We sell garden machinery to landscapers and keen gardeners, and they ask for a walk-behind petrol lawn edger.
It cuts a narrow slot between lawn and paving, on the user's left, as it is pushed along.

1. Volume: 30,000 a year.
2. Engine: use the four-stroke unit we already buy, 1.7 kW at 3,600 rpm. Its horizontal keyed shaft is 15 mm in diameter and 36 mm long, with an M8 x 1 tapped end, 85 mm above the feet. The feet take four M8 bolts at 42 x 71 mm.
3. Cut: at least 45 mm deep with the blade upright, at several depths chosen from the handle without tools. The full engine power must reach the blade while it cuts.
4. Wheeling about: the blade clears the ground by at least 20 mm.
5. Slanted edges: the blade tilts at least 10 degrees to either side.
6. Kerbs: the machine must stand upright while part of it runs in the road beside a kerb up to 100 mm high. The kerb face isn't always in the same place, so allow 80 mm of sideways adjustment at the front.
7. A blade stopped dead by a stone mustn't break the engine or the drive.
8. The engine stops by itself when the user lets go. Holding it on takes no more than 20 N.
9. Stones thrown backward must be stopped before they reach the user's feet.
10. Size: passes a 600 mm gate, is no longer than 1,300 mm and weighs no more than 30 kg dry. The hand grip is 850 to 1,100 mm above the ground and carries a 150 N downward push.
11. It works in wet grass, soil and grit, and is stored in a shed.
12. We are a metal pressing and tube bending shop with a moulding department. Our bender can press tube ends flat but can't form them hollow. We don't make engines or bearings.

**Design reasoning**

**What the brief fixes**

The engine gives 1,700 W / (2π × 60 /s) = 4.5 N m. The drive must carry that in every cutting position and let go soon above it. A 26 kg machine weighs 255 N. I put half of that on the front wheel, about 130 N, to size its height setting. The 150 N push on the grip sizes the handle.

**Getting the blade below the engine**

| Choice | Alternative | Why it loses |
|---|---|---|
| V-belt to a separate spindle | Blade on the engine shaft | The shaft is 85 mm above the feet, so a 45 mm cut needs a 260 mm blade with the feet already on the ground. A jam goes straight into the crank |
| V-belt | Shaft and bevel gears | A jam needs a separate slipping clutch, and the gears must follow the blade's depth and tilt |
| Blade arm tips on a pivot | Whole machine rises and sinks on its wheels | The hand must move 255 N of machine |
| Arm slides under a spring to tension the belt | Fixed arm and idler | Tipping would lengthen the centres by 30 mm, so the idler must absorb 60 mm of belt and follow its twist |
| Three wheels | Four wheels | A fourth is one more height to set at every kerb |

**One spring for belt grip and jam protection**

Both pulleys have a 63 mm pitch diameter, so the spindle turns at 3,600 rpm. The 230 mm blade then has a tip speed of 43 m/s.

The blade arm is a 15.9 mm rod in a greased tube, the quill. A long 3 mm wire spring pushes it forward. The spring's rate is 3.0 N/mm and it is compressed 69 mm in the travel position, which gives 206 N. The arm slides back as it goes down, so the force is 248 N in the shallowest cut and 298 N in the deepest. With a tight-to-slack ratio of 5:1, 248 × 4/6 × 0.0315 m = 5.2 N m. That is above the engine's 4.5. But 5:1 is what a V-belt is counted on to hold, and a dry one may hold more before it slips. With no pull left in the slack side, the spring alone allows 298 N × 0.0315 m = 9.4 N m. A stone at the bottom of the cut also pushes the blade and its arm forward, by 31.5/115 = 0.27 of the belt's pull, which tightens the belt. The limit is then about 9.4 / (1 - 0.27) = 13 N m, which the engine and drive must bear in a jam. In the travel position 5:1 gives 4.3 N m, but the blade isn't cutting there.

The arm lies 77 mm outside the frame wall. On a cantilevered pivot, 298 N would put 23 N m into the bolt's 9 mm neck, about 320 MPa, and into a 3 mm wall. A 4 mm strap therefore carries the pivot's outer end.

**Depth from the handle, tilt at the arm**

A lever on the left handle tube moves the quill through a rod. Its stud drops into one of five slots or a separate travel hole. The user pulls the lever 2 degrees sideways, and it rocks on the rim of a 35 mm washer. At the stud, 156 mm from that rim, this gives 5.4 mm of lift, enough for the 4.5 mm pin.

For tilt, the arm rolls in the quill and the belt twists. A sprung wire lever drops into three notches at -15, 0 and +15 degrees.

**Standing beside a kerb**

The right rear wheel hangs on a 12.7 mm rod that slides down 120 mm. A clevis and wing knob pull a flat on the rod onto two notch floors, which also sets the wheel straight.

The front wheel's arm is 132 mm long and turns on a cross shaft to six positions 18 degrees apart. They lower the wheel by 0, 41, 78, 107, 126 and 132 mm. With the arm level, 130 N × 0.132 m = 17 N m must be held by a pawl at 48 mm radius, about 350 N. The flatted holes have 2 degrees of backlash, and each would let the wheel move 4.6 mm. They are turned by that amount, so the machine stands true under load. The arm also slides 105 mm along the shaft and is locked by a hand knob.

**Handle**

The lower U is 22 x 1.5 mm tube. Each leg carries 150 N × 0.48 m / 2 = 36 N m. On a section modulus of 464 mm³ that is 78 MPa, against a 355 MPa yield. The upper tube's ends are pressed flat, and a stamped saddle welded to each fits the round lower tube, since our bender can't hollow the ends.

**Materials and processes at 30,000 a year**

| Pieces | Material | Process and what it asks |
|---|---|---|
| Frame, clevis | S355MC strip, 3 mm | Progressive die; 3 mm inside radius |
| Engine and kerb brackets, depth plate, strap | S235, 3 mm; strap 4 mm | Stamp and bend; rounded corners |
| Blade guard, pulley cover | DC01, 2 and 1.2 mm | Draw; no undercut, so the guard's lip is welded on |
| Pulley halves | S355, 2 mm | Blank, dish and pierce; one shape used four times |
| Quill, blade arm | S235 with S355 rod and quadrant | Weld in a jig; bearing seats bored afterwards |
| Handles | S355 tube | Bend, press ends, drill |
| Spindle, cross shaft | C45 | Turn and mill; bearing seats ground |
| Blade | C45, 3 mm | Blank, harden to 45 HRC, grind edges |
| Height lever | C45, 1.2 mm | Stamp soft, harden to 46 HRC |
| Wheel arm | Aluminium A380 | Die cast; draft and even walls |
| Hubs, tyres | PP, polyurethane foam | Mould; the tyre is foamed round the hub |
| Deflector | EPDM sheet | Cut on a steel-rule die |

**Bought in**

The engine, an XPZ 787 belt, two sealed 6203 bearings, standard fasteners, the foam grip and the electrical connectors are bought.

**Putting it together**

1. Bolt the kerb bracket and notch plate to the frame; fit the kerb rod and the rear wheels.
2. Bolt on the strap and the engine with its bracket.
3. Hold the wheel arm in the frame, pass the cross shaft through, then add the height lever and the knob.
4. Fit the engine pulley and hang the belt on it, then fit the belt shield, which leaves no room to pass the belt in later.
5. Build the quill, spindle, blade and guard as one unit and hang it on its pivot.
6. Push the arm back, loop the belt over the spindle, close the inboard pulley half on it, then fit the cover.
7. Add the handles, depth rod, start lever wiring and rope grip.

**Check against the brief**

1. Volume: the processes above suit it; cycle times are still to be tested.
2. Engine: met; four M8 bolts, keyed pulley, M8 x 1 bolt.
3. Depth: met, 53 mm upright, five settings. Tilted one way, the deepest cut falls to about 40 mm. Full power is met by sum with the blade upright; the 5:1 grip, and the belt twisted by the tilt, are still to be tested.
4. Ground clearance: met, 31 mm upright and 25 mm with the blade tilted.
5. Tilt: met, 15 degrees each way.
6. Kerb: met in reach only, 120 mm at the rear and 107 mm or more at the front, with 105 mm sideways. The front's steps can leave its height up to 20 mm off, and the blade moves with it: 53 - 20 = 33 mm deep with the nose high, or 31 - 22 = 9 mm clear of the ground with it low. Finer notches have to be drawn.
7. Jam: at 5:1 the belt holds 5.2 to 6.3 N m, but it may not slip until about 13 N m. It isn't shown that the drive bears this: the pulley tongues and the blade's flat have to be worked out, and the engine maker asked for the crank's limit; to be tested.
8. Stop: not met until the stop is changed as set out at the end. The released lever earths the ignition. Holding it is estimated at 3 to 6 N, and the pull that the change adds has to be worked out against the 20 N; to be tested, with the blade's run-down time.
9. Stones: the guard rim runs down behind the blade to a rubber flap estimated to end 6 to 13 mm above the ground; to be tested.
10. Size: met. Width is 485 mm, or about 505 mm with the blade tilted; length 1,180 mm; mass 26 kg; grip about 985 mm high. The lower handle tube sees 78 MPa under the push; the grip of the clamped saddles is to be tested.
11. Weather: most steel is coated or plated, the spindle is blackened, sliding faces are greased and the bearings are sealed; to be tested in grit.
12. Shop limits: met for the tube ends, which are only pressed flat, and for the engine and bearings, which are bought. The die-cast wheel arm, sintered lever driver and machined shafts still need suppliers.

**Trade-offs, and what they leave open**

- There is no clutch, so the blade turns whenever the engine runs, also during starting and wheeling about. The buyer must be asked whether a clutch is needed.
- The depth lever is estimated at 56 N greased and 62 N dry, which is high for one hand.
- The quill has no bush or wiper and depends on grease; if it wears in the grit test, both must be added.
- The guard's pointer is only 2 to 4 mm above the paving in the deepest upright cut, and tilting can use that up, so the pointer must be shortened.
- The blade sits on the spindle's thread, and the track is narrow.

**A blade that may run on after letting go**

The stop clip in the model below is bare, and a broken wire or dirty contact would leave the engine running. Before release, the start lever must instead hold open a sprung earthing switch on the engine, so that a broken link stops it. The model doesn't have this switch. Its fixing to the bought engine and the cable to it have to be worked out, and so has the cable's travel: where the lever now meets the clip, it moves only about 6 mm.

design.py (build123d, millimetres) builds the pieces and their assembly, and ends with product, the parts list, where each made piece names the folder of its shop programs. Its other words: bodies: what moves as one, the first standing still; joins: how the copies of a body hold; joints: a tree, each at 0 in the pose drawn; after: joints that move first; holds_by: the pair that keeps a setting, or hand, or load; stops: copies that meet at the end of a range; loops: pins that close a linkage; couples: gears, screws, belts and cables; rolls: how it runs on the floor; springs: their two ends; cables: drawn only; order: each copy with the way it comes from, and how far; show: about six seconds of the product at work; comes_out: pulls right out; slack: loose by nature, but captive; along: threaded on before the wire is fixed; digs: goes into the ground; in_place: wound, tied or threaded where it sits; limbs: a latch, tab or flap that bends as part of its piece; yearly: how many are made in a year; spec: the ratings, loads, sizes and flows of such a product; turn: leaves its place by turning. Part 1 of 3:

FILE: design.py
"""Walk-behind petrol lawn edger. It runs toward -y; the blade is on the +x side."""
import math

from build123d import *


# Frame; a pair without a name for its axes is y, z
PLATE = 3
FRAME_X, FRAME_Z = 113, 80  # outer face of a wall, underside of the floor
WALL_X, FLOOR_Z = FRAME_X - PLATE, FRAME_Z + PLATE
M5_HOLE, M6_HOLE, M8_HOLE, M10_HOLE, TUBE_HOLE = 5.5, 6.6, 9, 10.5, 8.5
NECK_HOLE = 9  # square, for the neck of a DIN 603 M8 carriage bolt
PAD_T, STRAP_T = 6, 4
FOOT_X, FOOT_Y = (4, 42), (-102, -254)  # bolts through the floor; the front pair is clear of the lowered wheel arm
BED_Z, BED_X, BED_Y = 133, (-14, 58), (-122, -238)  # engine bracket
ENGINE_BOLTS = [(x, y) for x in (0, 42) for y in (-142, -213)]
TAB_BOLT = (-188, 108)

# Wheels
WHEEL_D, WHEEL_W, RIM_D, SPOKES = 200, 46, 116, 6
AXLE_D, AXLE_BORE = 12.7, 13  # 1/2 inch
AXLE_Y, AXLE_Z = 6, WHEEL_D / 2
KERB_WHEEL_X, FRONT_WHEEL_X = -184, 1
FIXED_WHEEL_X = 160
WHEEL_BOLT = (FIXED_WHEEL_X + WHEEL_W / 2 + 1 - FRAME_X - 2, 19)  # shoulder and thread
WHEEL_SPACER_L = FIXED_WHEEL_X - WHEEL_W / 2 - FRAME_X - 2
AXLE_SLEEVE_L = WHEEL_W + 0.8

# Kerb wheel: a clevis and a knob draw the flat of its rod onto the floors of two notches, which sets the wheel straight
KERB_X, KERB_TOP, KERB_BEND, KERB_HEAD = -137, 295, 19, (14.5, 2)
CLAMP_Z, CLAMP_H, CLAMP_BOLTS = 142, 44, (AXLE_Y - 27, AXLE_Y + 27)
KERB_FLAT, KERB_DROP, KERB_NOTCH = 4.6, 120, AXLE_D + 0.5  # the two ends of the flat stop the rod
CLEVIS_X, CLEVIS_W, CLEVIS_H, CLEVIS_BORE = -120.5, 32, 34, 15
CLEVIS_EYE = KERB_X - CLEVIS_X + (CLEVIS_BORE - AXLE_D) / 2
SLEEVE_L = 10
WING_H, WING_SEAT = 24, 12

# Front wheel: its arm slides on a cross shaft, which a sprung lever turns from notch to notch
SHAFT_Y, SHAFT_Z, SHAFT_D, SHAFT_FLAT = -304, AXLE_Z, 16, 5.5
SHAFT_BORE = SHAFT_D + 0.3
SHAFT_PLAY, SHAFT_LEAD = 0.1, 2  # a side, in the holes that its flat drives, and their backlash in degrees
SHAFT_ENDS, SHAFT_SHOULDER, FLAT_END = (-152, 120), -138, 55
FORK_X, FORK_L, FORK_HUB, FORK_SCREW_Z = -37, 132, (-34, 26), 30
FORK_BOSS = (-6, FRONT_WHEEL_X - AXLE_SLEEVE_L / 2 - 2 - FORK_X)
KNOB_D, KNOB_H, KNOB_SCREW = 52, 20, 45
NOTCH_T, NOTCH_R, NOTCH_BOLT = 2, 49, 39
NOTCHES, NOTCH_STEP, NOTCH_ARC = 6, 18, (-14, 104)  # degrees forward of upright
NOTCH_H, TOOTH_H, NOTCH_FLOOR, NOTCH_W = 9, 7, 4, 8.4
HEIGHT_X, HEIGHT_T = -124.5, 1.2  # inner face and thickness of the lever
PAWL_R, PAWL_D, PAWL_H, PAWL_SHANK, PAWL_HEAD = NOTCH_R - NOTCH_T / 2, 8, 4.6, 5, (7.5, 1.6)
STRIP_T, STRIP_W, STRIP_KNEE, STRIP_TAIL, STRIP_LEAN = 1.5, 7, 38, 19, 8
HEIGHT_W, HEIGHT_KNEE, HEIGHT_TOP, TIP_SLOT = 22, 92, 42, 21
HEIGHT_LEAN, HEIGHT_FLEX = 22, 5.2  # degrees
CUP_D, CUP_T = 33, 2
DRIVER_D, DRIVER_L = CUP_D, -HEIGHT_X - FRAME_X - NOTCH_T - 0.1
LUGS, LUG_R, LUG_W = (210, 270, 330), 12, 6
CUP_H = HEIGHT_X - HEIGHT_T - SHAFT_SHOULDER + CUP_T - 0.15

# Engine and belt
CRANK = (-188, 218)
ENGINE_FACE_X, BELT_X = 100, 135
TANK, TANK_SIZE, TANK_Z = (18, -22), (176, 146), (108, 133, 167)  # centre, plan; floor, seam and top
PULLEY_D, PULLEY_PITCH_D, PULLEY_T, PULLEY_BORE = 69, 63, 2, 15
KEY_W, KEY_R, WASHER_T, CRANK_SHOULDER = 5, 5, 2.5, ENGINE_FACE_X + 2
PULLEY_SEAT = PULLEY_T + 1.2  # a seat ends inside the washer beyond the pulley, so that the stack always clamps
BELT_W, BELT_H, BELT_FLANK, BELT_BACK = 9.7, 8, 17, PULLEY_PITCH_D / 2 + 2  # XPZ belt in an ISO 4183 groove: 34 degrees, 8.5 wide at the pitch line
PULLEY_ROOT = BELT_BACK - BELT_W / 2 / math.tan(math.radians(BELT_FLANK))
SHIELD_X, SHIELD_T, SHIELD_TOP, SHIELD_BOLTS = 156, 1.5, 40, [(45, 12), (26, -40)]

# Quill, about its pivot. The blade arm slides in it to tension the belt, and rolls in it to bevel
PIVOT, QUILL_TILT = (-220, 117), 2
PIVOT_TUBE_D, PIVOT_TUBE_X, STRAP_X = 19, (115.25, 206.25), 206.5
PIVOT_BOLT = (STRAP_X + STRAP_T + 0.2 - FRAME_X - 2, 19)  # shoulder and thread
QUILL_D, QUILL_WALL, QUILL_Y = 22.225, 3, (-56, 82)  # 7/8 inch tube
ARM_X, ARM_Z, ARM_D = 190, (PIVOT_TUBE_D + QUILL_D) / 2, 15.875  # 5/8 inch bar
ARM_END, COLLAR_Y, SPINDLE_Y = 122, -194, -254.5
QUILL_LEVER_T, QUILL_EYE = 4, (48, 296)
QUILL_LEVER_X = ARM_X - QUILL_D / 2 - QUILL_LEVER_T
OIL_HOLE, OIL_Y = 4, 10
DEFLECTOR_X, DEFLECTOR_BOLTS = (168, 250), [(x, -7) for x in (187, 212, 237)]
INDEX_Y, INDEX_LEG = 108, (28, 48)
INDEX_SWING, BEVEL = 22, 15  # degrees

# Cutting head, about the spindle
HOUSING_D, HOUSING_X = 46, (142, 210)
ARM_START = SPINDLE_Y + HOUSING_D / 2
BEARING_D, BEARING_BORE, BEARING_W = 40, 17, 12  # 6203
JOURNAL_D, SEAT_D = BEARING_BORE + 0.005, BEARING_D + 0.01  # k5 and H7: the turning ring is tight, the standing ring slides
BEARING_SEATS = (BEARING_W + 0.3, BEARING_W)  # depths: the pulley's bearing floats, the blade's lies between its shoulder and the guard
SPINDLE_X, SPINDLE_D = (112, 243), 21
PULLEY_SEAT_X, KEYWAY_END, BLADE_FLAT = BELT_X - PULLEY_SEAT, 139, 5
BLADE_D, BLADE_T, BLADE_X, BLADE_TIP, BLADE_WAIST = 230, 3, 226.3, 38, 50
BLADE_EDGE, BLADE_TURN = 30, 199  # degrees: the bevel, and where the blade stands
GUARD_R, GUARD_T, GUARD_W, GUARD_PLATE_T, GUARD_ARC = 136, 2, 37, 4, (-30, 97)
GUARD_BOLTS, GUARD_BORE = [(48, 61), (-14, 41), (42, -28)], 28
POINTER_TIP, POINTER_HOLE = (-41, -49), (-39, -31)
COVER_X, COVER_Y, COVER_R, COVER_T, COVER_FLARE = (112, 164), 46, 39, 1.2, 8
COVER_BOLT = (147, 26)  # x, and along the flank
GUIDE_X, GUIDE_T, GUIDE_BOLT, CLINCH_HOLE = ARM_X - ARM_D / 2, 2, 38, 6.4

# Handle; s runs up the slope of the upper handle
TUBE_D, LOWER_WALL, UPPER_WALL = 22, 1.5, 2
EAR_BOLT, EAR_PITCH = (81, 247), 80
EAR_LEAN, LOWER_LEAN, HANDLE_LEAN = 24, 7, 40  # degrees from upright
LOWER_X, LOWER_BEND, LOWER_FLAT = WALL_X - LOWER_WALL, 44, 112
LOWER_TOP, KNOB_AT, SADDLE, UPPER_KNEE = 114, 52, (12, 86), 143  # along the leg of the lower handle
SADDLE_T, SADDLE_WRAP, SADDLE_LIP = 2, 110, 4
SADDLE_R = TUBE_D / 2 + SADDLE_T + UPPER_WALL  # from the axis of the lower tube to that of the upper
UPPER_X, GRIP_X, UPPER_BEND, BAR_BEND = LOWER_X + SADDLE_R, 168, 60, 85
FLARE_S, FOAM_S, BAR_S = (168, 334), 612, 712
TIE_S, TIE_TURN, WIRES_R = (210, 368), -70, TUBE_D / 2 + 3.1
FOAM_D, FOAM_BORE = 32, 21.4
PANEL_S, PANEL_T, PANEL_BOLT_S = (20, 118), 1.2, 70
PANEL_FIELD = (196, 60, 6, 2)  # length, width, corner and depth
ROPE_S, ROPE_EYE = 418, (-42, 25)

# Depth lever: pulled aside, it rocks on its heel against the spring, and its stud leaves the holes of the plate
DEPTH_PIVOT, DEPTH_BOLT_S, DEPTH_REST = (433, 695), (366, 467), 24
DEPTH_HOLES = [DEPTH_REST, *(35 + 4.5 * k for k in range(5))]  # degrees forward of upright
DEPTH_SWING, DEPTH_ROCK = DEPTH_HOLES[-1] - DEPTH_REST, 2
DEPTH_SLOT, REST_HOLE = (11, 6.4), 8  # much wider than the stud, so that it drops in on the move
DEPTH_X, DEPTH_GAP, DEPTH_TUBE_D, DEPTH_WALL = GRIP_X + TUBE_D / 2, 1.5, 16, 2.5
DEPTH_LEVER_X = DEPTH_X + PLATE + DEPTH_GAP + DEPTH_WALL
DEPTH_ENDS, DEPTH_FLAT, STUD_R, ROD_R, GRIP_R = (-20, 313), 209, 139, 177, 209  # along the lever
HEEL_R, STOP_R, STOP_W, STOP_H = 17.5, 82, 12, 15  # the washer's rim that the lever rocks on, and the tab behind the lever
ROD_D, ROD_BEND = 8, 12
DEPTH_LEVER_HOLES = [(0, 8.2), (STUD_R, 6.2), (ROD_R, ROD_D + 0.3)]
STUD_D, STUD_PIN, STUD_THREAD = 4.6, 4.5, 14
GRIP_L, GRIP_BORE = 116, 15.6  # stretched onto the lever

# Start lever: let go, it falls on an insulated clip and earths the ignition
START_S, START_D, START_SWING, START_GRIP, START_RISE = 576, 5, 12.3, (7, 165), 31.5
CLIP_S, CLIP_T, CLIP_THREAD, INSULATOR_H = 534, 0.8, 4, 3.5
CLIP_PEGS, TERMINAL_T = [((0, 0), 7), ((13, 5), 3)], 0.75
CLIP_X = TUBE_D / 2 + INSULATOR_H - GRIP_X

UP, DOWN = (Align.CENTER, Align.CENTER, Align.MIN), (Align.CENTER, Align.CENTER, Align.MAX)


def polar(r, angle, origin=(0, 0)):
    return origin[0] + r * math.cos(math.radians(angle)), origin[1] + r * math.sin(math.radians(angle))


def left(x, y=0, z=0):
    """A place whose z axis points to +x."""
    return Location(Plane((x, y, z), (0, 1, 0), (1, 0, 0)))


def right(x, y=0, z=0):
    """A place whose z axis points to -x."""
    return Location(Plane((x, y, z), (0, -1, 0), (-1, 0, 0)))


def outboard(side, x, y=0, z=0):
    return (left if side > 0 else right)(side * x, y, z)


def inboard(side, x, y=0, z=0):
    return (right if side > 0 else left)(side * x, y, z)


QUILL = Pos(0, *PIVOT) * Rot(-QUILL_TILT, 0, 0)
ARM = QUILL * Pos(ARM_X, 0, ARM_Z)
SPINDLE = tuple((ARM * Pos(0, SPINDLE_Y)).position)[1:]
BELT_C = math.dist(CRANK, SPINDLE)
BELT_SLOPE = math.degrees(math.asin((CRANK[1] - SPINDLE[1]) / BELT_C))
HEAD = Pos(0, *SPINDLE)
OILER = Location((0, QUILL_D / 2, QUILL_Y[1] - OIL_Y), (-90, 0, 0))  # on the quill tube
TIP = Pos(0, HEIGHT_KNEE, HEIGHT_T / 2) * Rot(HEIGHT_LEAN - 90, 0, 0) * Pos(0, 0, HEIGHT_TOP - TIP_SLOT)  # on the height lever
COVER = HEAD * Rot(BELT_SLOPE, 0, 0)
GUIDE_HOLE = (COVER.inverse() * ARM * Pos(0, SPINDLE_Y + GUIDE_BOLT, 0)).position
EAR_BOLTS = [EAR_BOLT, polar(-EAR_PITCH, 90 - EAR_LEAN, EAR_BOLT)]
LOWER_KNEE = polar(56, 90 - EAR_LEAN, EAR_BOLT)
KNOB_BOLT = polar(KNOB_AT, 90 - LOWER_LEAN, LOWER_KNEE)
LEG = Pos(0, *LOWER_KNEE) * Rot(-LOWER_LEAN, 0, 0)
SADDLES = [LEG * Pos(side * UPPER_X, 0, SADDLE[0]) * Rot(0, 0, side * -90) for side in (-1, 1)]
SADDLE_HOLE = Location((0, -UPPER_WALL, KNOB_AT - SADDLE[0]), (-90, 0, 0))
HANDLE = Pos((LEG * Pos(0, 0, UPPER_KNEE)).position) * Rot(90 - HANDLE_LEAN, 0, 0)
CLIP = HANDLE * left(TUBE_D / 2 - GRIP_X, CLIP_S)
DEPTH_BOLTS = [tuple((HANDLE * Pos(0, s, 0)).position)[1:] for s in DEPTH_BOLT_S]
ROD_TOP = polar(ROD_R, 90 + DEPTH_REST, DEPTH_PIVOT)
ROD_FOOT = tuple((QUILL * Pos(0, *QUILL_EYE)).position)[1:]
ROD_L = math.dist(ROD_TOP, ROD_FOOT)
ROD_SLOPE = math.degrees(math.asin((ROD_TOP[1] - ROD_FOOT[1]) / ROD_L))
HAIRPIN_X = (QUILL_LEVER_X - 1.2, DEPTH_LEVER_X - DEPTH_WALL - 1.2)

HAIRPINS = [left(HAIRPIN_X[0]) * Rot(0, 0, -90), left(HAIRPIN_X[1], ROD_L) * Rot(0, 0, 180)]

# Centre lines of bent tube and wire: corners, with a bend radius where it differs from the piece's own
LOWER_PATH = [(-LOWER_X, *polar(-16, 90 - EAR_LEAN, EAR_BOLTS[1])), (-LOWER_X, *LOWER_KNEE), (-LOWER_X, *polar(LOWER_TOP, 90 - LOWER_LEAN, LOWER_KNEE))]
LOWER_PATH += [(-x, y, z) for x, y, z in LOWER_PATH[::-1]]
UPPER_PATH = [tuple(p.position) for p in (LEG * Pos(-UPPER_X, 0, SADDLE[0]), HANDLE * Pos(-UPPER_X, 0), HANDLE * Pos(-UPPER_X, FLARE_S[0]),
                                          HANDLE * Pos(-GRIP_X, FLARE_S[1]), HANDLE * Pos(-GRIP_X, BAR_S))]
UPPER_PATH[-1] += (BAR_BEND,)
UPPER_PATH += [(-x, *rest) for x, *rest in UPPER_PATH[::-1]]
KERB_END = KERB_WHEEL_X - WHEEL_W / 2 - 0.5
KERB_PATH = [(0, 0, KERB_TOP - AXLE_Z), (0, 0, 0), (KERB_END - KERB_X, 0, 0)]
ROD_PATH = [(HAIRPIN_X[0] - 6, 0, 0), (190, 0, 0), (202, ROD_L, 0), (HAIRPIN_X[1] - 6, ROD_L, 0)]
INDEX_PATH = [(-21, 0, 0), (INDEX_LEG[0], 0, 0), (INDEX_LEG[0], 0, INDEX_LEG[1]), (INDEX_LEG[0], -82, INDEX_LEG[1]), (INDEX_LEG[0], -82, 90), (INDEX_LEG[0], -45, 90)]
START_X = GRIP_X + CLIP_X + CLIP_T + START_D / 2
CLIP_OUTLINE = [(-7, -7, 2), (8, -7, 3), (26, 5, 2), (26, 19, 2), (16, 19, 2), (4, 7, 3), (-7, 7, 2)]
START_PATH = [(0, 0, -23.5), (0, 0, START_RISE), (START_X, -20, START_RISE), (START_X, -20, 0), (62, 88, 0, 36), (254, 64, 0)]
ROPE_PATH = [(22, 0, 0), (-32, 0, 0), (-32, 0, 35), (-52, 0, 35), (-52, -4, 15), (-28, -12, 15)]  # a pigtail: the rope is wound in past its end
INDEX_COIL = dict(wire=1.6, r=5.6, turn=-1065, legs=(16, 24), hooks=(13, 19))
START_COIL = dict(wire=2.2, r=5, turn=1540, legs=(11, 14), hooks=(10, 12))
ARM_SPRING = dict(wire=3, outer=25, active_coils=26, free_length=204, fitted_length=QUILL_Y[0] - PLATE - COLLAR_Y)
DEPTH_SPRING = dict(wire=2.2, outer=13.5, active_coils=4.5, free_length=26, fitted_length=20)


def outline(*corners):
    """A face from its corners: x, y and radius."""
    with BuildSketch() as face:
        Polygon(*[c[:2] for c in corners], align=None)
        for x, y, r in corners:
            if r:
                fillet(face.vertices().sort_by_distance((x, y, 0))[0], r)
    return face.sketch


def folded(t, r, *corners):
    """The section of a bent sheet, from the corners of its middle line and the inside radius."""
    with BuildSketch() as face:
        with BuildLine():
            FilletPolyline(*corners, radius=r + t / 2)
        trace(line_width=t)
    return face.sketch


def centre_line(path, radius):
    with BuildLine() as line:
        FilletPolyline(*[p[:3] for p in path], radius=[p[3] if len(p) > 3 else radius for p in path[1:-1]])
    return line.wire()


def bent(path, radius, d, wall=0):
    """Rod or tube along a path."""
    with BuildPart() as rod:
        with BuildSketch(Plane(path[0], z_dir=Vector(path[1][:3]) - Vector(path[0]))):
            Circle(d / 2)
            if wall:
                Circle(d / 2 - wall, mode=Mode.SUBTRACT)
        sweep(path=centre_line(path, radius))
    return rod.part


def ring(bore, d, length):
    with BuildPart() as part:
        Cylinder(d / 2, length, align=UP)
        Hole(bore / 2)
    return part.part


def turned(*profile):
    """A round piece about z, from radius and height."""
    with BuildPart() as part:
        with BuildSketch(Plane.XZ):
            add(outline(*[(*p, 0)[:3] for p in profile]))
        revolve(axis=Axis.Z)
    return part.part


def pan(face, depth, t, r):
    """A drawn shell with its floor on z = 0 and the outside of the given face."""
    with BuildPart() as shell:
        extrude(face, amount=depth)
        fillet(shell.faces().sort_by(Axis.Z)[0].edges(), r + t)
        offset(amount=-t, openings=shell.faces().sort_by(Axis.Z)[-1])
    return shell.part


def disc(r):
    return Face(Wire.make_circle(r))


def sector(r, start, end):
    return outline((0, 0, 0), *[(*polar(2 * r, start + (end - start) * k / 3), 0) for k in range(4)])


def hull(big, small, apart):
    """Two circles and their tangents; the small one lies toward -x."""
    a = 180 - math.degrees(math.acos((big - small) / apart))
    with BuildSketch() as face:
        Circle(big)
        with Locations((-apart, 0)):
            Circle(small)
        Polygon(polar(big, a), polar(small, a, (-apart, 0)), polar(small, -a, (-apart, 0)), polar(big, -a), align=None)
    return face.sketch


def fluted(d, flutes):
    with BuildSketch() as face:
        Circle(d / 2)
        with PolarLocations(0.67 * d, flutes, start_angle=180 / flutes):
            Circle(0.21 * d, mode=Mode.SUBTRACT)
        fillet(face.vertices(), 0.08 * d)
    return face.sketch


def flatted(d, flat):
    """The section of the cross shaft: a circle with one flat toward +y."""
    with BuildSketch() as face:
        Circle(d / 2)
        with Locations((0, flat)):
            Rectangle(d, d, align=(Align.CENTER, Align.MIN), mode=Mode.SUBTRACT)
    return face.sketch


def shaft_hole(play=SHAFT_PLAY):
    """A hole on the cross shaft. It leads by its backlash, so that the wheel stands true once the weight has taken that up."""
    return Pos(0, SHAFT_PLAY) * Rot(0, 0, -SHAFT_LEAD) * flatted(SHAFT_D + 2 * play, SHAFT_FLAT + play)


def pressed_width(d, wall):
    return math.pi * (d - wall) / 2 + wall


def pressed_end(d, wall, length):
    """A tube's end pressed flat, along z from its tip, and the run back to round."""
    with BuildPart() as end:
        with BuildSketch():
            SlotOverall(pressed_width(d, wall), 2 * wall)
        extrude(amount=length)
        for inset, mode in ((0, Mode.ADD), (2 * wall - 0.1, Mode.SUBTRACT)):
            with BuildSketch(Plane.XY.offset(length)):
                SlotOverall(pressed_width(d, wall) - inset, 2 * wall - inset)
            with BuildSketch(Plane.XY.offset(length + 1.2 * d)):
                SlotOverall(d + 0.4 - inset, d - 0.3 - inset)
            loft(mode=mode)
    return end.part

# ---- Frame

def make_frame():
    ear = [(72, FRAME_Z - 1, 0), (76, 168, 20), (103, 254, 4), (72, 269, 8), (32, 215, 40)]
    nose = [(-322, 119, 10), (-322, FRAME_Z - 1, 0)]
    walls = {-1: [(-94, 113, 60), (-143, 99, 80), (-208, 101, 40), (-242, 120, 12)],
             1: [(-10, 178, 40), (-216, 143, 40), (-270, 120, 40)]}
    holes = {-1: [(p, M8_HOLE) for p in [(y, CLAMP_Z) for y in (*CLAMP_BOLTS, AXLE_Y)] + [(SHAFT_Y + NOTCH_BOLT, SHAFT_Z)]],
             1: [((AXLE_Y, AXLE_Z), M10_HOLE), (PIVOT, M10_HOLE), (TAB_BOLT, M8_HOLE)]}
    x, z = FRAME_X - PLATE / 2, FRAME_Z + PLATE / 2
    with BuildPart() as blank:
        for side in (-1, 1):
            with BuildSketch(Plane.YZ):
                add(outline(*ear, *walls[side], *nose))
            extrude(amount=side * FRAME_X)
    with BuildPart() as frame:
        with BuildSketch(Plane.XZ):
            add(folded(PLATE, PLATE, (-x, 280), (-x, z), (x, z), (x, 280)))
        extrude(amount=350, both=True)
        add(blank.part, mode=Mode.INTERSECT)
        for side in (-1, 1):
            with BuildSketch(Plane.YZ.offset(side * x)):
                for at, d in holes[side] + [(p, M8_HOLE) for p in EAR_BOLTS] + [((SHAFT_Y, SHAFT_Z), SHAFT_BORE)]:
                    with Locations(at):
                        Circle(d / 2)
            extrude(amount=PLATE, both=True, mode=Mode.SUBTRACT)
        with BuildSketch(Plane.XY.offset(FRAME_Z)):
            with Locations((0, -324)):
                RectangleRounded(2 * WALL_X - 32, 100, 8)  # room for the wheel arm
            with Locations(*[(x, y) for x in FOOT_X for y in FOOT_Y]):
                Circle(M8_HOLE / 2)
        extrude(amount=PLATE, mode=Mode.SUBTRACT)
    return frame.part


def make_engine_pad():
    with BuildPart() as pad:
        with BuildSketch():
            RectangleRounded(FOOT_X[1] - FOOT_X[0] + 30, 28, 4)
            with GridLocations(FOOT_X[1] - FOOT_X[0], 0, 2, 1):
                Circle(M8_HOLE / 2, mode=Mode.SUBTRACT)
        extrude(amount=PAD_T)
    return pad.part

def make_engine_bracket():
    foot, top = FLOOR_Z + PAD_T + PLATE / 2, BED_Z - PLATE / 2
    rear, front = FOOT_Y[0] + 14, FOOT_Y[1] - 14
    with BuildPart() as bracket:
        with BuildSketch(Plane.YZ.offset(BED_X[0])):
            add(folded(PLATE, PLATE, (rear, foot), (BED_Y[0], foot), (BED_Y[0], top), (BED_Y[1], top), (BED_Y[1], foot), (front, foot)))
        extrude(amount=BED_X[1] - BED_X[0])
        with BuildSketch(Plane.XZ.offset(-TAB_BOLT[0])):
            add(folded(PLATE, PLATE, (BED_X[1], top), (WALL_X - PLATE / 2, top), (WALL_X - PLATE / 2, TAB_BOLT[1] - 14)))
        extrude(amount=16, both=True)
        edges = bracket.edges()
        upright = edges.filter_by(Axis.Z).filter_by(lambda e: e.length < PLATE + 0.1)
        feet = [e for e in upright if not front + 1 < e.center().Y < rear - 1]
        neck = [e for e in upright if e.center().Z > top - 1 and abs(e.center().Y - TAB_BOLT[0]) < 17 and e.center().X < BED_X[1] + 1]
        tab = [e for e in edges.filter_by(Axis.X) if e.center().X > WALL_X - PLATE and e.center().Z < TAB_BOLT[1]]
        fillet(feet + neck + tab, 5)
        with Locations(*[(x, y, BED_Z) for x in FOOT_X for y in FOOT_Y], *[(x, y, BED_Z) for x, y in ENGINE_BOLTS]):
            Hole(M8_HOLE / 2)
        with Locations(left(WALL_X, *TAB_BOLT)):
            Hole(M8_HOLE / 2, PLATE)
    return bracket.part


def make_strap():
    x, z, half = STRAP_X + STRAP_T / 2, FRAME_Z - STRAP_T / 2, 15
    with BuildPart() as plan:
        with BuildSketch():
            add(outline((FOOT_X[0] - half, FOOT_Y[1] - half, 6), (96, FOOT_Y[1] - half, 30), (146, PIVOT[0] - half, 10), (220, PIVOT[0] - half, 0),
                        (220, PIVOT[0] + half, 0), (136, PIVOT[0] + half, 30), (86, FOOT_Y[1] + half, 10), (FOOT_X[0] - half, FOOT_Y[1] + half, 6)))
        extrude(amount=200)
    with BuildPart() as strap:
        with BuildSketch(Plane.XZ):
            add(folded(STRAP_T, 5, (-50, z), (x, z), (x, PIVOT[1] + half)))
        extrude(amount=300)
        add(plan.part, mode=Mode.INTERSECT)
        fillet(strap.edges().filter_by(Axis.X).group_by(Axis.Z)[-1], 10)
        with Locations(*[(bolt, FOOT_Y[1], FRAME_Z) for bolt in FOOT_X]):
            Hole(M8_HOLE / 2)
        with Locations(left(x, *PIVOT)):
            Hole(AXLE_BORE / 2)
    return strap.part


# ---- Wheels

def make_wheel_hub():
    r, w = RIM_D / 2, WHEEL_W / 2
    with BuildPart() as hub:
        add(turned((AXLE_BORE / 2, 0), (r + 8, 0), (r + 8, 1.4), (r + 0.6, 1.5, 1), (r, w - 3), (r - 2.2, w - 3), (r - 2.8, 1.5, 1),
                   (10.2, 1.5, 1), (9.6, w), (AXLE_BORE / 2 + 0.2, w)))
        with BuildSketch():
            with PolarLocations(0, SPOKES):
                add(SlotArc(RadiusArc((8.6, 0), polar(r - 1.2, 16), -70, mode=Mode.PRIVATE), 2.2, mode=Mode.PRIVATE))
        extrude(amount=w - 7, taper=1)
        mirror(about=Plane.XY)
    return hub.part


def make_tyre():  # moulded round the hub
    r, w = WHEEL_D / 2, WHEEL_W / 2
    side = [(RIM_D / 2, w - 3), (RIM_D / 2 + 6, w, 10), (r - 2, w - 0.5, 7)]
    with BuildPart() as tyre:
        add(turned(*side, (r + 0.2, 0, 40), *[(p[0], -p[1], *p[2:]) for p in side[::-1]]))
        add(make_wheel_hub(), mode=Mode.SUBTRACT)
    return tyre.part


def shoulder_bolt(shoulder, thread):
    """Hexagon head on z = 0, a shoulder of the axle's size and an M10 end."""
    with BuildPart() as bolt:
        add(turned((0, 0), (0, -shoulder - thread), (4.2, -shoulder - thread), (5, 0.8 - shoulder - thread), (5, -shoulder - 1.5), (4.5, -shoulder - 1.5),
                   (4.5, -shoulder), (AXLE_D / 2, -shoulder), (AXLE_D / 2, 0)))
        with BuildSketch():
            RegularPolygon(9.5, 6, major_radius=False)
        extrude(amount=7)
    return bolt.part


def make_wheel_bolt():
    return shoulder_bolt(*WHEEL_BOLT)


def make_pivot_bolt():
    return shoulder_bolt(*PIVOT_BOLT)


def make_wheel_spacer():
    return ring(AXLE_BORE, PIVOT_TUBE_D, WHEEL_SPACER_L)


def make_axle_sleeve():
    return ring(8.3, AXLE_D, AXLE_SLEEVE_L)


def make_knob_sleeve():
    return ring(10, 16, SLEEVE_L)


def make_kerb_rod():
    with BuildPart() as rod:
        add(bent(KERB_PATH, KERB_BEND, AXLE_D))
        with Locations(KERB_PATH[0]):
            Cylinder(KERB_HEAD[0] / 2, KERB_HEAD[1], align=DOWN)
        with Locations((KERB_FLAT, 0, CLAMP_Z - CLAMP_H / 2 - AXLE_Z)):
            Box(AXLE_D, AXLE_D, CLAMP_H + KERB_DROP, align=(Align.MIN, Align.CENTER, Align.MIN), mode=Mode.SUBTRACT)
        with Locations(right(*KERB_PATH[-1])):
            Hole(4, 18)  # M8
            Hole(3.4, 21)
    return rod.part


def channel(height, reach, plan):
    """A U with the back of its web on x = 0 and its flanges toward -x, trimmed to a plan."""
    z = (height - PLATE) / 2
    with BuildPart() as u:
        with BuildSketch(Plane.XZ):
            add(folded(PLATE, PLATE, (-reach, z), (-PLATE / 2, z), (-PLATE / 2, -z), (-reach, -z)))
        extrude(amount=50, both=True)
        extrude(plan, amount=height, both=True, mode=Mode.INTERSECT)
    return u.part


def make_kerb_bracket():
    seat, lip, half = KERB_X + FRAME_X + KERB_FLAT, KERB_X + FRAME_X - 4, KERB_NOTCH / 2
    edge = [(1, 39, 0), (-14, 39, 4), (lip, 20, 4), (lip, half, 1.5), (seat, half, 1.5)]
    with BuildPart() as bracket:
        add(channel(CLAMP_H, 40, outline(*edge, *[(x, -y, r) for x, y, r in edge[::-1]])))
        with Locations(*[left(0, y - AXLE_Y) for y in (*CLAMP_BOLTS, AXLE_Y)]):
            Hole(M8_HOLE / 2, PLATE)
    return bracket.part


def make_clevis(drilled=True):
    y, tip = CLEVIS_W / 2, CLEVIS_EYE - 14
    with BuildPart() as clevis:
        add(channel(CLEVIS_H, 40, outline((1, -y, 0), (1, y, 0), (tip, y, 5), (tip, -y, 5))))
        Box(3 * PLATE, NECK_HOLE, NECK_HOLE, mode=Mode.SUBTRACT)
        if drilled:
            with Locations((CLEVIS_EYE, 0)):
                Hole(CLEVIS_BORE / 2)
    return clevis.part


def make_wing_knob():
    def wing(inset):
        x, y, r = 36 - inset, 7 - inset, 3.5 - inset
        return outline((x, y, r), (0, y + 4, 20), (-x, y, r), (-x, -y, r), (0, -y - 4, 20), (x, -y, r))
    with BuildPart() as knob:
        with BuildSketch(Plane.XY.offset(WING_SEAT - 2)):
            add(wing(0))
        extrude(amount=WING_H - WING_SEAT + 2, taper=2)
        with BuildSketch(Plane.XY.offset(WING_SEAT - 2)):
            add(wing(2.5))
            Circle(9.2, mode=Mode.SUBTRACT)
        extrude(amount=WING_H - WING_SEAT - 0.5, taper=2, mode=Mode.SUBTRACT)
        Cone(7.7, 8, WING_SEAT - 2, align=UP)
        with BuildSketch(Plane.XY.offset(WING_SEAT)):
            RegularPolygon(6.46, 6, major_radius=False, rotation=30)  # grips an ISO 7040 M8 nut, which the bolt draws onto its seat
        extrude(amount=WING_H - WING_SEAT, taper=-0.6, mode=Mode.SUBTRACT)
        Cone(4.5, 4.3, WING_SEAT, align=UP, mode=Mode.SUBTRACT)
    return knob.part


def make_cross_shaft():
    start, end, r = *SHAFT_ENDS, SHAFT_D / 2
    with BuildPart() as shaft:
        add(turned((0, start), (4, start), (5, start + 1), (5, SHAFT_SHOULDER - 2.5), (4.1, SHAFT_SHOULDER - 2.5), (4.1, SHAFT_SHOULDER), (r, SHAFT_SHOULDER),
                   (r, end - 1), (r - 1, end), (0, end)))  # M10 x 1.25
        with Locations((0, SHAFT_FLAT, FLAT_END)):
            Box(SHAFT_D, SHAFT_D, 300, align=(Align.CENTER, Align.MIN, Align.MAX), mode=Mode.SUBTRACT)
    return shaft.part


def make_wheel_arm(machined=True):
    def web(inset):
        with BuildSketch() as face:
            add(hull(28 - inset, 19 - inset, FORK_L))
            split(bisect_by=Plane.YZ.offset(27.4), keep=Keep.BOTTOM)  # flat for the gate
        return face.sketch
    with BuildPart() as arm:
        extrude(web(0), amount=7, taper=2)
        with BuildSketch(Plane.XY.offset(7)):
            add(web(4))
            Circle(27, mode=Mode.SUBTRACT)
            fillet(vertices().group_by(Axis.X)[-1], 2)
            Circle(23)
        extrude(amount=-4.7, taper=5, mode=Mode.SUBTRACT)
        with BuildSketch():  # keel
            add(outline((-20, -19, 0), (-FORK_L + 8, -16, 0), (-FORK_L + 8, -19, 0), (-30, -41, 4)))
        extrude(amount=2.3, taper=3)
        mirror(about=Plane.XY)
        with Locations(Location((0, 10, 0), (-90, 0, 0))):
            Cylinder(7.5, FORK_SCREW_Z - 10, align=UP)
        for (low, high), r, x in ((FORK_HUB, 12.8, 0), (FORK_BOSS, 9.8, -FORK_L)):
            with Locations((x, 0)):
                add(turned((0, low), (r + low / 50, low), (r, 0), (r - high / 50, high), (0, high)))
        if machined:
            extrude(shaft_hole(), amount=40, both=True, mode=Mode.SUBTRACT)
            with Locations((-FORK_L, 0)):
                Hole(4.25)
            with Locations(Location((0, 0, 0), (-90, 0, 0))):
                Cylinder(4, FORK_SCREW_Z, align=UP, mode=Mode.SUBTRACT)  # M8
    return arm.part


def make_lateral_knob():  # moulded round the head of an M8 bolt
    with BuildPart() as knob:
        for inset, top, mode in ((0, KNOB_H / 2, Mode.ADD), (5, KNOB_H / 2 - 2.5, Mode.SUBTRACT)):
            for z, draft in ((-KNOB_H / 2, 0), (top, 1.4)):
                with BuildSketch(Plane.XY.offset(z)):
                    add(fluted(KNOB_D - inset - draft, 8))
            loft(mode=mode)
        add(turned((0, -KNOB_H / 2), (6.6, -KNOB_H / 2), (6.9, -4), (9.4, -1), (9.7, KNOB_H / 2 - 2), (0, KNOB_H / 2 - 2)))
        with Locations((0, 0, 1.5)):
            add(hex_bolt(8, KNOB_SCREW), mode=Mode.SUBTRACT)
    return knob.part


def make_notch_plate():
    with BuildPart() as plate:
        with BuildSketch():
            Circle(NOTCH_R)
            add(sector(NOTCH_R, 90 - NOTCH_ARC[1], 90 - NOTCH_ARC[0]), mode=Mode.INTERSECT)
            add(outline((*polar(40, 90 - NOTCH_ARC[0]), 0), (-52, 9, 8), (-52, -16, 8), (8, -18, 20), (*polar(40, 90 - NOTCH_ARC[1]), 0)))
            Circle(SHAFT_BORE / 2, mode=Mode.SUBTRACT)
            with Locations((-NOTCH_BOLT, 0)):
                Circle(M8_HOLE / 2, mode=Mode.SUBTRACT)
        extrude(amount=NOTCH_T)
    return plate.part


def make_notch_rim():  # rolled and welded on, since a draw can't cut its teeth
    with BuildPart() as rim:
        add(ring(2 * (NOTCH_R - NOTCH_T), 2 * NOTCH_R, NOTCH_H))
        extrude(sector(NOTCH_R, 90 - NOTCH_ARC[1], 90 - NOTCH_ARC[0]), amount=NOTCH_H, dir=(0, 0, 1), mode=Mode.INTERSECT)
        with Locations((0, 0, TOOTH_H)):  # the two end teeth stay higher, as stops
            add(extrude(sector(NOTCH_R, 90 - NOTCH_STEP * (NOTCHES - 1), 90), amount=NOTCH_H, dir=(0, 0, 1), mode=Mode.PRIVATE), mode=Mode.SUBTRACT)
        with Locations(*[Rot(0, 0, -k * NOTCH_STEP) * Pos(0, NOTCH_R, NOTCH_FLOOR) for k in range(NOTCHES)]):
            Box(NOTCH_W, 10, NOTCH_H, align=UP, mode=Mode.SUBTRACT)
    return rim.part


def lugs(play):
    """Where the driver's lugs enter the rim of the lever's foot."""
    with BuildSketch() as face:
        with Locations(*[Rot(0, 0, a) * Pos(LUG_R + 5, 0) for a in LUGS]):
            RectangleRounded(10 + 2 * play, LUG_W + 2 * play, 0.8)
    return face.sketch


def make_height_lever():  # a leaf spring: about 35 N at the tip lift its pawl; straight at the foot
    t, w = HEIGHT_T, HEIGHT_W / 2
    edge = [(16, -16, 14), (16, 4, 20), (12, 18, 20), (12, 58, 20), (w, 68, 20), (w, 150, 0)]
    with BuildPart() as blank:
        with BuildSketch():
            add(outline(*edge, *[(-x, y, r) for x, y, r in edge[::-1]]))
        extrude(amount=40, both=True)
    with BuildPart() as lever:
        with BuildSketch(Plane.YZ):
            add(folded(t, 8, (-20, t / 2), (HEIGHT_KNEE, t / 2), polar(HEIGHT_TOP, HEIGHT_LEAN, (HEIGHT_KNEE, t / 2))))
        extrude(amount=20, both=True)
        add(blank.part, mode=Mode.INTERSECT)
        with BuildSketch(Plane(TIP * Rot(90, 0, 0))):  # barbs for the tip
            Polygon((-w - 0.8, 8), (w + 0.8, 8), (w, 14), (-w, 14), align=None)
        extrude(amount=t / 2, both=True)
        with BuildSketch():
            add(shaft_hole())
            add(lugs(0.15))
            with Locations((0, PAWL_R)):
                Circle(PAWL_SHANK / 2 + 0.05)
        extrude(amount=t, mode=Mode.SUBTRACT)
    return lever.part


def make_pawl_strip():  # backs the pawl; its raised tail meets the lever if that is pulled too far
    t, w = STRIP_T, STRIP_W / 2
    with BuildPart() as plan:
        with BuildSketch():
            add(outline((w, STRIP_TAIL, 2), (w, PAWL_R - 6, 2), (5.5, PAWL_R - 3, 2), (5.5, PAWL_R + 5.5, 2),
                        (-5.5, PAWL_R + 5.5, 2), (-5.5, PAWL_R - 3, 2), (-w, PAWL_R - 6, 2), (-w, STRIP_TAIL, 2)))
            with Locations((0, PAWL_R)):
                Circle(PAWL_SHANK / 2 + 0.05, mode=Mode.SUBTRACT)
        extrude(amount=10)
    with BuildPart() as strip:
        with BuildSketch(Plane.YZ):
            add(folded(t, 3, (PAWL_R + 10, t / 2), (STRIP_KNEE, t / 2), polar(30, 180 - STRIP_LEAN, (STRIP_KNEE, t / 2))))
        extrude(amount=10, both=True)
        add(plan.part, mode=Mode.INTERSECT)
    return strip.part


def make_pawl(riveted=True):  # a solid stud, riveted through the lever and the strip
    r, grip, (d, high) = PAWL_SHANK / 2, HEIGHT_T + STRIP_T, PAWL_HEAD
    tail = [(r, grip), (d / 2, grip), (d / 2, grip + high), (0, grip + high)]
    if not riveted:
        tail = [(x, grip + high * (d / PAWL_SHANK) ** 2) for x in (r, 0)]
    return turned((0, -PAWL_H), (PAWL_D / 2, -PAWL_H, 0.3), (PAWL_D / 2, 0), (r, 0), *tail)


def make_lever_tip():
    with BuildPart() as tip:
        for z, w, t in ((0, 27, 6.2), (24, 26, 5.2)):
            with BuildSketch(Plane.XY.offset(z)):
                RectangleRounded(w, t, 2)
        loft()
        Box(HEIGHT_W, HEIGHT_T, TIP_SLOT, align=UP, mode=Mode.SUBTRACT)  # the lever's barbs bite into its ends
    return tip.part


def make_lever_driver():  # carries the wheel's torque from the shaft's flat to the lever
    with BuildPart() as driver:
        extrude(lugs(0), amount=HEIGHT_T - 0.2, taper=5)
        Cylinder(DRIVER_D / 2 - 0.3, HEIGHT_T, align=UP, mode=Mode.INTERSECT)
        Cylinder(DRIVER_D / 2, DRIVER_L, align=DOWN)
        extrude(shaft_hole(), amount=-DRIVER_L, mode=Mode.SUBTRACT)
    return driver.part


def make_lever_cup():
    with BuildPart() as cup:
        add(pan(disc(CUP_D / 2), CUP_H, CUP_T, 3))
        Hole(M10_HOLE / 2)
    return cup.part


# ---- Quill support

def make_pivot_tube():
    return ring(AXLE_BORE, PIVOT_TUBE_D, PIVOT_TUBE_X[1] - PIVOT_TUBE_X[0])


def make_quill_tube(drilled=True):
    with BuildPart() as tube:
        add(ring(QUILL_D - 2 * QUILL_WALL, QUILL_D, QUILL_Y[1] - QUILL_Y[0]))
        if drilled:
            with Locations(OILER):
                Hole(OIL_HOLE / 2, QUILL_D / 2)
    return tube.part


def make_quill_lever():
    y, z = QUILL_EYE
    with BuildPart() as lever:
        with BuildSketch():
            add(outline((y + 16, z + 16, 14), (y - 13, z + 18, 14), (5, 142, 200), (-5, 83, 20), (QUILL_Y[0], 46, 3), (QUILL_Y[0], 8, 3), (-34, 8, 6), (-14, -19, 12),
                        (18, -19, 12), (34, 14, 20)))
            Circle(PIVOT_TUBE_D / 2 + 0.1, mode=Mode.SUBTRACT)
            with Locations(QUILL_EYE):
                Circle(ROD_D / 2 + 0.15, mode=Mode.SUBTRACT)
        extrude(amount=QUILL_LEVER_T)
    return lever.part


def make_front_plate():
    inner, outer = DEFLECTOR_X
    with BuildPart() as plate:
        with BuildSketch():
            add(outline((inner, -17, 4), (outer, -17, 4), (outer, 12, 8), (208, 14, 6), (208, 44, 5), (inner, 44, 5)))
            with Locations((ARM_X, ARM_Z)):
                Circle(8.5, mode=Mode.SUBTRACT)
            with Locations(*DEFLECTOR_BOLTS):
                Circle(M5_HOLE / 2, mode=Mode.SUBTRACT)
        extrude(amount=PLATE)
    return plate.part


def make_deflector():  # reaches almost to the ground, and is wide enough for the bevelled blade
    inner, outer = DEFLECTOR_X
    with BuildPart() as flap:
        with BuildSketch():
            add(outline((inner, -98, 4), (outer + 12, -98, 4), (outer, 2, 3), (inner, 2, 3)))
            with Locations(*DEFLECTOR_BOLTS):
                Circle(M5_HOLE / 2, mode=Mode.SUBTRACT)
        extrude(amount=PLATE)
    return flap.part


def make_quadrant():  # three notches between two horns, which the lifted lever can't pass
    r = math.hypot(*INDEX_LEG) + 6
    notch = lambda angle, up: Rot(0, 0, angle) * Pos(INDEX_LEG[0], INDEX_LEG[1] + up)
    with BuildSketch() as gate:
        Polygon(*[tuple(notch(*p).position)[:2] for p in ((-BEVEL, 0), (-BEVEL, 50), (BEVEL, 50), (BEVEL, 0))], align=None)
        Circle(r, mode=Mode.SUBTRACT)
    with BuildPart() as quadrant:
        with BuildSketch() as face:
            add(outline((-26, -2, 8), (11, -24, 8), (52, 20, 20), (63, 64, 0), (-8, 83, 0)))
            add(gate.sketch, mode=Mode.SUBTRACT)
            with Locations(*[notch(a, 20) for a in (-BEVEL, 0, BEVEL)]):
                SlotOverall(48, ROD_D + 0.4, rotation=90, mode=Mode.SUBTRACT)
            fillet([v for v in face.vertices() if math.hypot(v.X, v.Y) > r - 0.01], 1.5)
            Circle(8.5, mode=Mode.SUBTRACT)
        extrude(amount=PLATE)
    return quadrant.part


# ---- Blade arm

def make_arm_rod():  # masked where it slides, and greased through a hole in the quill tube
    with BuildPart() as rod:
        with BuildSketch(Plane.XZ.offset(-ARM_END)):
            Circle(ARM_D / 2)
        extrude(amount=ARM_END - ARM_START)
        with Locations(left(0, INDEX_Y)):
            Hole(4.1)
        with Locations(left(0, SPINDLE_Y + GUIDE_BOLT)):
            Hole(3)  # M6
    return rod.part


def make_spring_collar():
    return ring(16.1, 28, PLATE)


def make_bearing_housing():
    r, seat, length = HOUSING_D / 2, SEAT_D / 2, HOUSING_X[1] - HOUSING_X[0]
    low, high = BEARING_SEATS[0], length - BEARING_SEATS[1]
    return turned((seat, 0), (r, 0), (r, length), (seat, length), (seat, high), (18, high), (18, low), (seat, low))

def square_holes():
    with BuildSketch() as face:
        with Locations(*GUARD_BOLTS):
            Rectangle(NECK_HOLE, NECK_HOLE)
    return face.sketch


def make_guard_plate():
    with BuildPart() as plate:
        with BuildSketch():
            add(outline((75, 30, 40), (61, 81, 28), (-16, 72, 24), (-53, -15, 3), (8, -46, 20), (66, -46, 16)))
            Circle(HOUSING_D / 2 + 0.1, mode=Mode.SUBTRACT)
            add(square_holes(), mode=Mode.SUBTRACT)
        extrude(amount=GUARD_PLATE_T)
    return plate.part


def make_blade_guard():  # the rim runs down so far behind that what leaves under it meets the deflector
    with BuildPart() as guard:
        add(pan(disc(GUARD_R), GUARD_W, GUARD_T, 6))
        with BuildSketch():
            add(outline((*polar(2 * GUARD_R, GUARD_ARC[0]), 0), (250, 250, 0), (*polar(2 * GUARD_R, GUARD_ARC[1]), 0), (*polar(100, GUARD_ARC[1]), 60), (-17, 76, 30),
                        (-32, 36, 30), (-48, -8, 3),
                        (-62, -16, 8), (*POINTER_TIP, 9), (-16, -36, 6), (8, -44, 20), (*polar(88, GUARD_ARC[0]), 10)))
            with Locations(POINTER_HOLE):
                Circle(3.5, mode=Mode.SUBTRACT)
            Circle(GUARD_BORE / 2, mode=Mode.SUBTRACT)  # covers the bearing's seal
            add(square_holes(), mode=Mode.SUBTRACT)
        extrude(amount=GUARD_W, mode=Mode.INTERSECT)
    return guard.part


def make_guard_lip():  # welded on, since a draw can't turn it in
    with BuildPart() as lip:
        with BuildSketch() as face:
            Circle(GUARD_R)
            Circle(GUARD_R - 26, mode=Mode.SUBTRACT)
            add(sector(GUARD_R, *GUARD_ARC), mode=Mode.INTERSECT)
            fillet(face.vertices(), 2)
        extrude(amount=GUARD_T)
    return lip.part

def make_spindle():
    (start, end), (a, b), seat = SPINDLE_X, HOUSING_X, PULLEY_BORE / 2 - 0.05
    hub, r = PULLEY_SEAT_X, JOURNAL_D / 2
    with BuildPart() as spindle:  # M12 x 1.25 at both ends
        add(turned((0, start), (5, start), (6, start + 1), (6, hub - 2.5), (5.1, hub - 2.5), (5.1, hub), (seat, hub), (seat, a + 0.5), (r, a + 0.5), (r, a + BEARING_W),
                   (SPINDLE_D / 2, a + BEARING_W),
                   (SPINDLE_D / 2, b - BEARING_W), (r, b - BEARING_W), (r, b - 0.5), (5.1, b - 0.5), (5.1, b + 2), (6, b + 2), (6, end - 1), (5, end), (0, end)))
        with BuildSketch(Plane.XZ.offset(-KEY_R)):
            SlotCenterPoint((0, start), (0, KEYWAY_END), KEY_W)
        extrude(amount=-5, mode=Mode.SUBTRACT)
        with Locations((0, BLADE_FLAT, BLADE_X - 1)):
            Box(12, 5, 20, align=(Align.CENTER, Align.MIN, Align.MIN), mode=Mode.SUBTRACT)
    return spindle.part


def make_blade_sleeve():
    return ring(AXLE_BORE, PIVOT_TUBE_D, BLADE_X - HOUSING_X[1] - WASHER_T - 3)


def make_blade(bevelled=True):
    spread = math.degrees(math.asin(BLADE_TIP / BLADE_D))
    tip = polar(BLADE_D / 2, spread)[0]
    with BuildPart() as blade:
        with BuildSketch() as face:
            with BuildLine():
                for a in (0, 120, 240):
                    Line(polar(BLADE_D / 2, a - spread), polar(BLADE_D / 2, a + spread))
                    ThreePointArc(polar(BLADE_D / 2, a + spread), polar(BLADE_WAIST, a + 60), polar(BLADE_D / 2, a + 120 - spread))
            make_face()
            fillet(face.vertices(), 2)
            add(flatted(12.2, BLADE_FLAT + 0.1), rotation=-BLADE_TURN, mode=Mode.SUBTRACT)
        extrude(amount=BLADE_T)
        if bevelled:
            with Locations(*[Rot(0, 0, a) * Pos(tip, 0, 0.8) * Rot(0, BLADE_EDGE, 0) for a in (0, 120, 240)]):
                Box(20, 60, 5, align=UP, mode=Mode.SUBTRACT)
    return blade.part


def pulley_bore():  # a tongue drives in the keyway, in place of a loose key
    with BuildSketch() as face:
        Circle(PULLEY_BORE / 2)
        with Locations((0, KEY_R + 0.2)):
            Rectangle(KEY_W - 0.2, 5, align=(Align.CENTER, Align.MIN), mode=Mode.SUBTRACT)
    return face.sketch


def pulley_dish(r):
    """Corners of the face that the belt runs on, out to radius r."""
    return [(0, 0, 0), (PULLEY_ROOT, 0, 6), (r, (r - PULLEY_ROOT) * math.tan(math.radians(BELT_FLANK)), 0)]


def make_pulley_half():
    centre, root, rim = pulley_dish(PULLEY_D / 2)
    with BuildPart() as half:
        add(turned(centre, root, rim, (rim[0], rim[1] + PULLEY_T / math.cos(math.radians(BELT_FLANK))),
                   (root[0] - PULLEY_T * math.tan(math.radians(BELT_FLANK / 2)), PULLEY_T, root[2] - PULLEY_T), (0, PULLEY_T)))
        extrude(pulley_bore(), amount=PULLEY_T, mode=Mode.SUBTRACT)
    return half.part


def cover_outline(inset, reach):
    """A round nose about the spindle and two flanks that open toward the engine."""
    r = COVER_R - inset
    with BuildSketch() as face:
        with BuildLine():
            nose = ThreePointArc(polar(r, 90 + COVER_FLARE), (-r, 0), polar(r, -90 - COVER_FLARE))
            Polyline(nose @ 0, polar(reach, COVER_FLARE, polar(r, 90 + COVER_FLARE)), polar(reach, -COVER_FLARE, polar(r, -90 - COVER_FLARE)), nose @ 1)
        make_face()
    return face.sketch


def cover_bolt_places(z):
    """On the outside of the two flanks, z axis outward."""
    return [Rot(0, 0, side * COVER_FLARE) * Pos(COVER_BOLT[1], side * COVER_R, z) * Rot(-90 * side, 0, 0) for side in (1, -1)]


def make_pulley_cover():
    depth = COVER_X[1] - COVER_X[0]
    with BuildPart() as cover:
        add(pan(cover_outline(0, 90), depth, COVER_T, 5))
        split(bisect_by=Plane.YZ.offset(COVER_Y), keep=Keep.BOTTOM)
        Hole(13)
        with Locations(*cover_bolt_places(COVER_BOLT[0] - COVER_X[0])):
            Hole(M5_HOLE / 2, 3)
    return cover.part


def make_belt_guide():
    with BuildPart() as guide:
        add(pan(cover_outline(COVER_T, 90), GUIDE_X - BELT_X + 8, GUIDE_T, GUIDE_T).mirror(Plane.XY))
        with BuildSketch():
            flank = [tuple((Rot(0, 0, COVER_FLARE) * Pos(*p)).position)[:2] for p in ((12, 26), (12, 45), (50, 45), (50, 26))]
            Polygon(*flank, *[(x, -y) for x, y in flank[::-1]], align=None)
            Circle(HOUSING_D / 2 + 0.3, mode=Mode.SUBTRACT)
        extrude(amount=-60, mode=Mode.INTERSECT)
        with Locations((GUIDE_HOLE.Y, GUIDE_HOLE.Z)):
            Hole(M6_HOLE / 2)
        with Locations(*cover_bolt_places(COVER_BOLT[0] - GUIDE_X)):
            Hole(CLINCH_HOLE / 2, 5)
    return guide.part


def make_belt_shield():
    top = SHIELD_TOP
    with BuildPart() as blank:
        with BuildSketch():
            add(outline((-62, top + 5, 0), (-62, 14, 5), (-48, -14, 10), (-10, -54, 15), (40, -54, 10), (59, -10, 20), (59, top + 5, 0)))
        extrude(amount=60, both=True)
    with BuildPart() as shield:
        with BuildSketch(Plane.YZ):
            add(folded(SHIELD_T, 3, (-60, SHIELD_T / 2), (top, SHIELD_T / 2), (top, -50)))
        extrude(amount=70, both=True)
        add(blank.part, mode=Mode.INTERSECT)
        fillet(shield.edges().filter_by(Axis.Y).group_by(Axis.Z)[0], 4)
        with Locations(*SHIELD_BOLTS):
            Hole(M8_HOLE / 2)
    return shield.part


def make_shield_sleeve():
    return ring(10, 16, SHIELD_X - ENGINE_FACE_X)


def make_pulley_spacer():
    return ring(PULLEY_BORE + 0.4, 20, BELT_X - PULLEY_T - CRANK_SHOULDER)


def coil_spring(wire, outer, fitted_length, **rest):
    return ring(outer - 2 * wire, outer, fitted_length)


def make_arm_spring():
    return coil_spring(**ARM_SPRING)


def make_depth_spring():
    return coil_spring(**DEPTH_SPRING)


def spring_legs(wire, r, turn, legs, hooks):
    """Both legs of a torsion spring about z, each from its hook to the coil. A negative turn winds clockwise."""
    hand, top = math.copysign(1, turn), abs(turn) / 360 * wire * 1.05
    last = polar(r, turn)
    tip = polar(legs[1], turn + 90 * hand, last)
    return [(r, -hand * legs[0], -hooks[0]), (r, -hand * legs[0], 0), (r, 0, 0)], [(*tip, top + hooks[1]), (*tip, top), (*last, top)]


def torsion_spring(wire, r, **sizes):
    first, second = spring_legs(wire, r, **sizes)
    with BuildPart() as spring:
        with Locations((0, 0, -wire / 2 - 0.02)):
            add(ring(2 * r - wire - 0.04, 2 * r + wire + 0.04, second[-1][2] + wire + 0.04))
        for leg in (first, second):
            add(bent(leg, 2 * wire, wire))
    return spring.part


def make_index_spring():
    return torsion_spring(**INDEX_COIL)


def make_start_spring():
    return torsion_spring(**START_COIL)


def make_index_lever():  # M8 end
    return bent(INDEX_PATH, ROD_BEND, ROD_D)


# ---- Handle

def make_lower_handle():
    run = LOWER_FLAT + 1.2 * TUBE_D
    start = polar(run, 90 - EAR_LEAN, LOWER_PATH[0][1:])
    with BuildPart() as handle:
        add(bent([(-LOWER_X, *start), *LOWER_PATH[1:-1], (LOWER_X, *start)], LOWER_BEND, TUBE_D, LOWER_WALL))
        with Locations(*[Pos(p) * Rot(-EAR_LEAN, 0, 0) * Rot(0, 0, 90) for p in (LOWER_PATH[0], LOWER_PATH[-1])]):
            add(pressed_end(TUBE_D, LOWER_WALL, LOWER_FLAT))
        with Locations(*[left(0, *p) for p in EAR_BOLTS]):
            Hole(TUBE_HOLE / 2)
        with Locations((0, *KNOB_BOLT)):
            Box(2 * LOWER_X + TUBE_D, NECK_HOLE, NECK_HOLE, mode=Mode.SUBTRACT)
    return handle.part
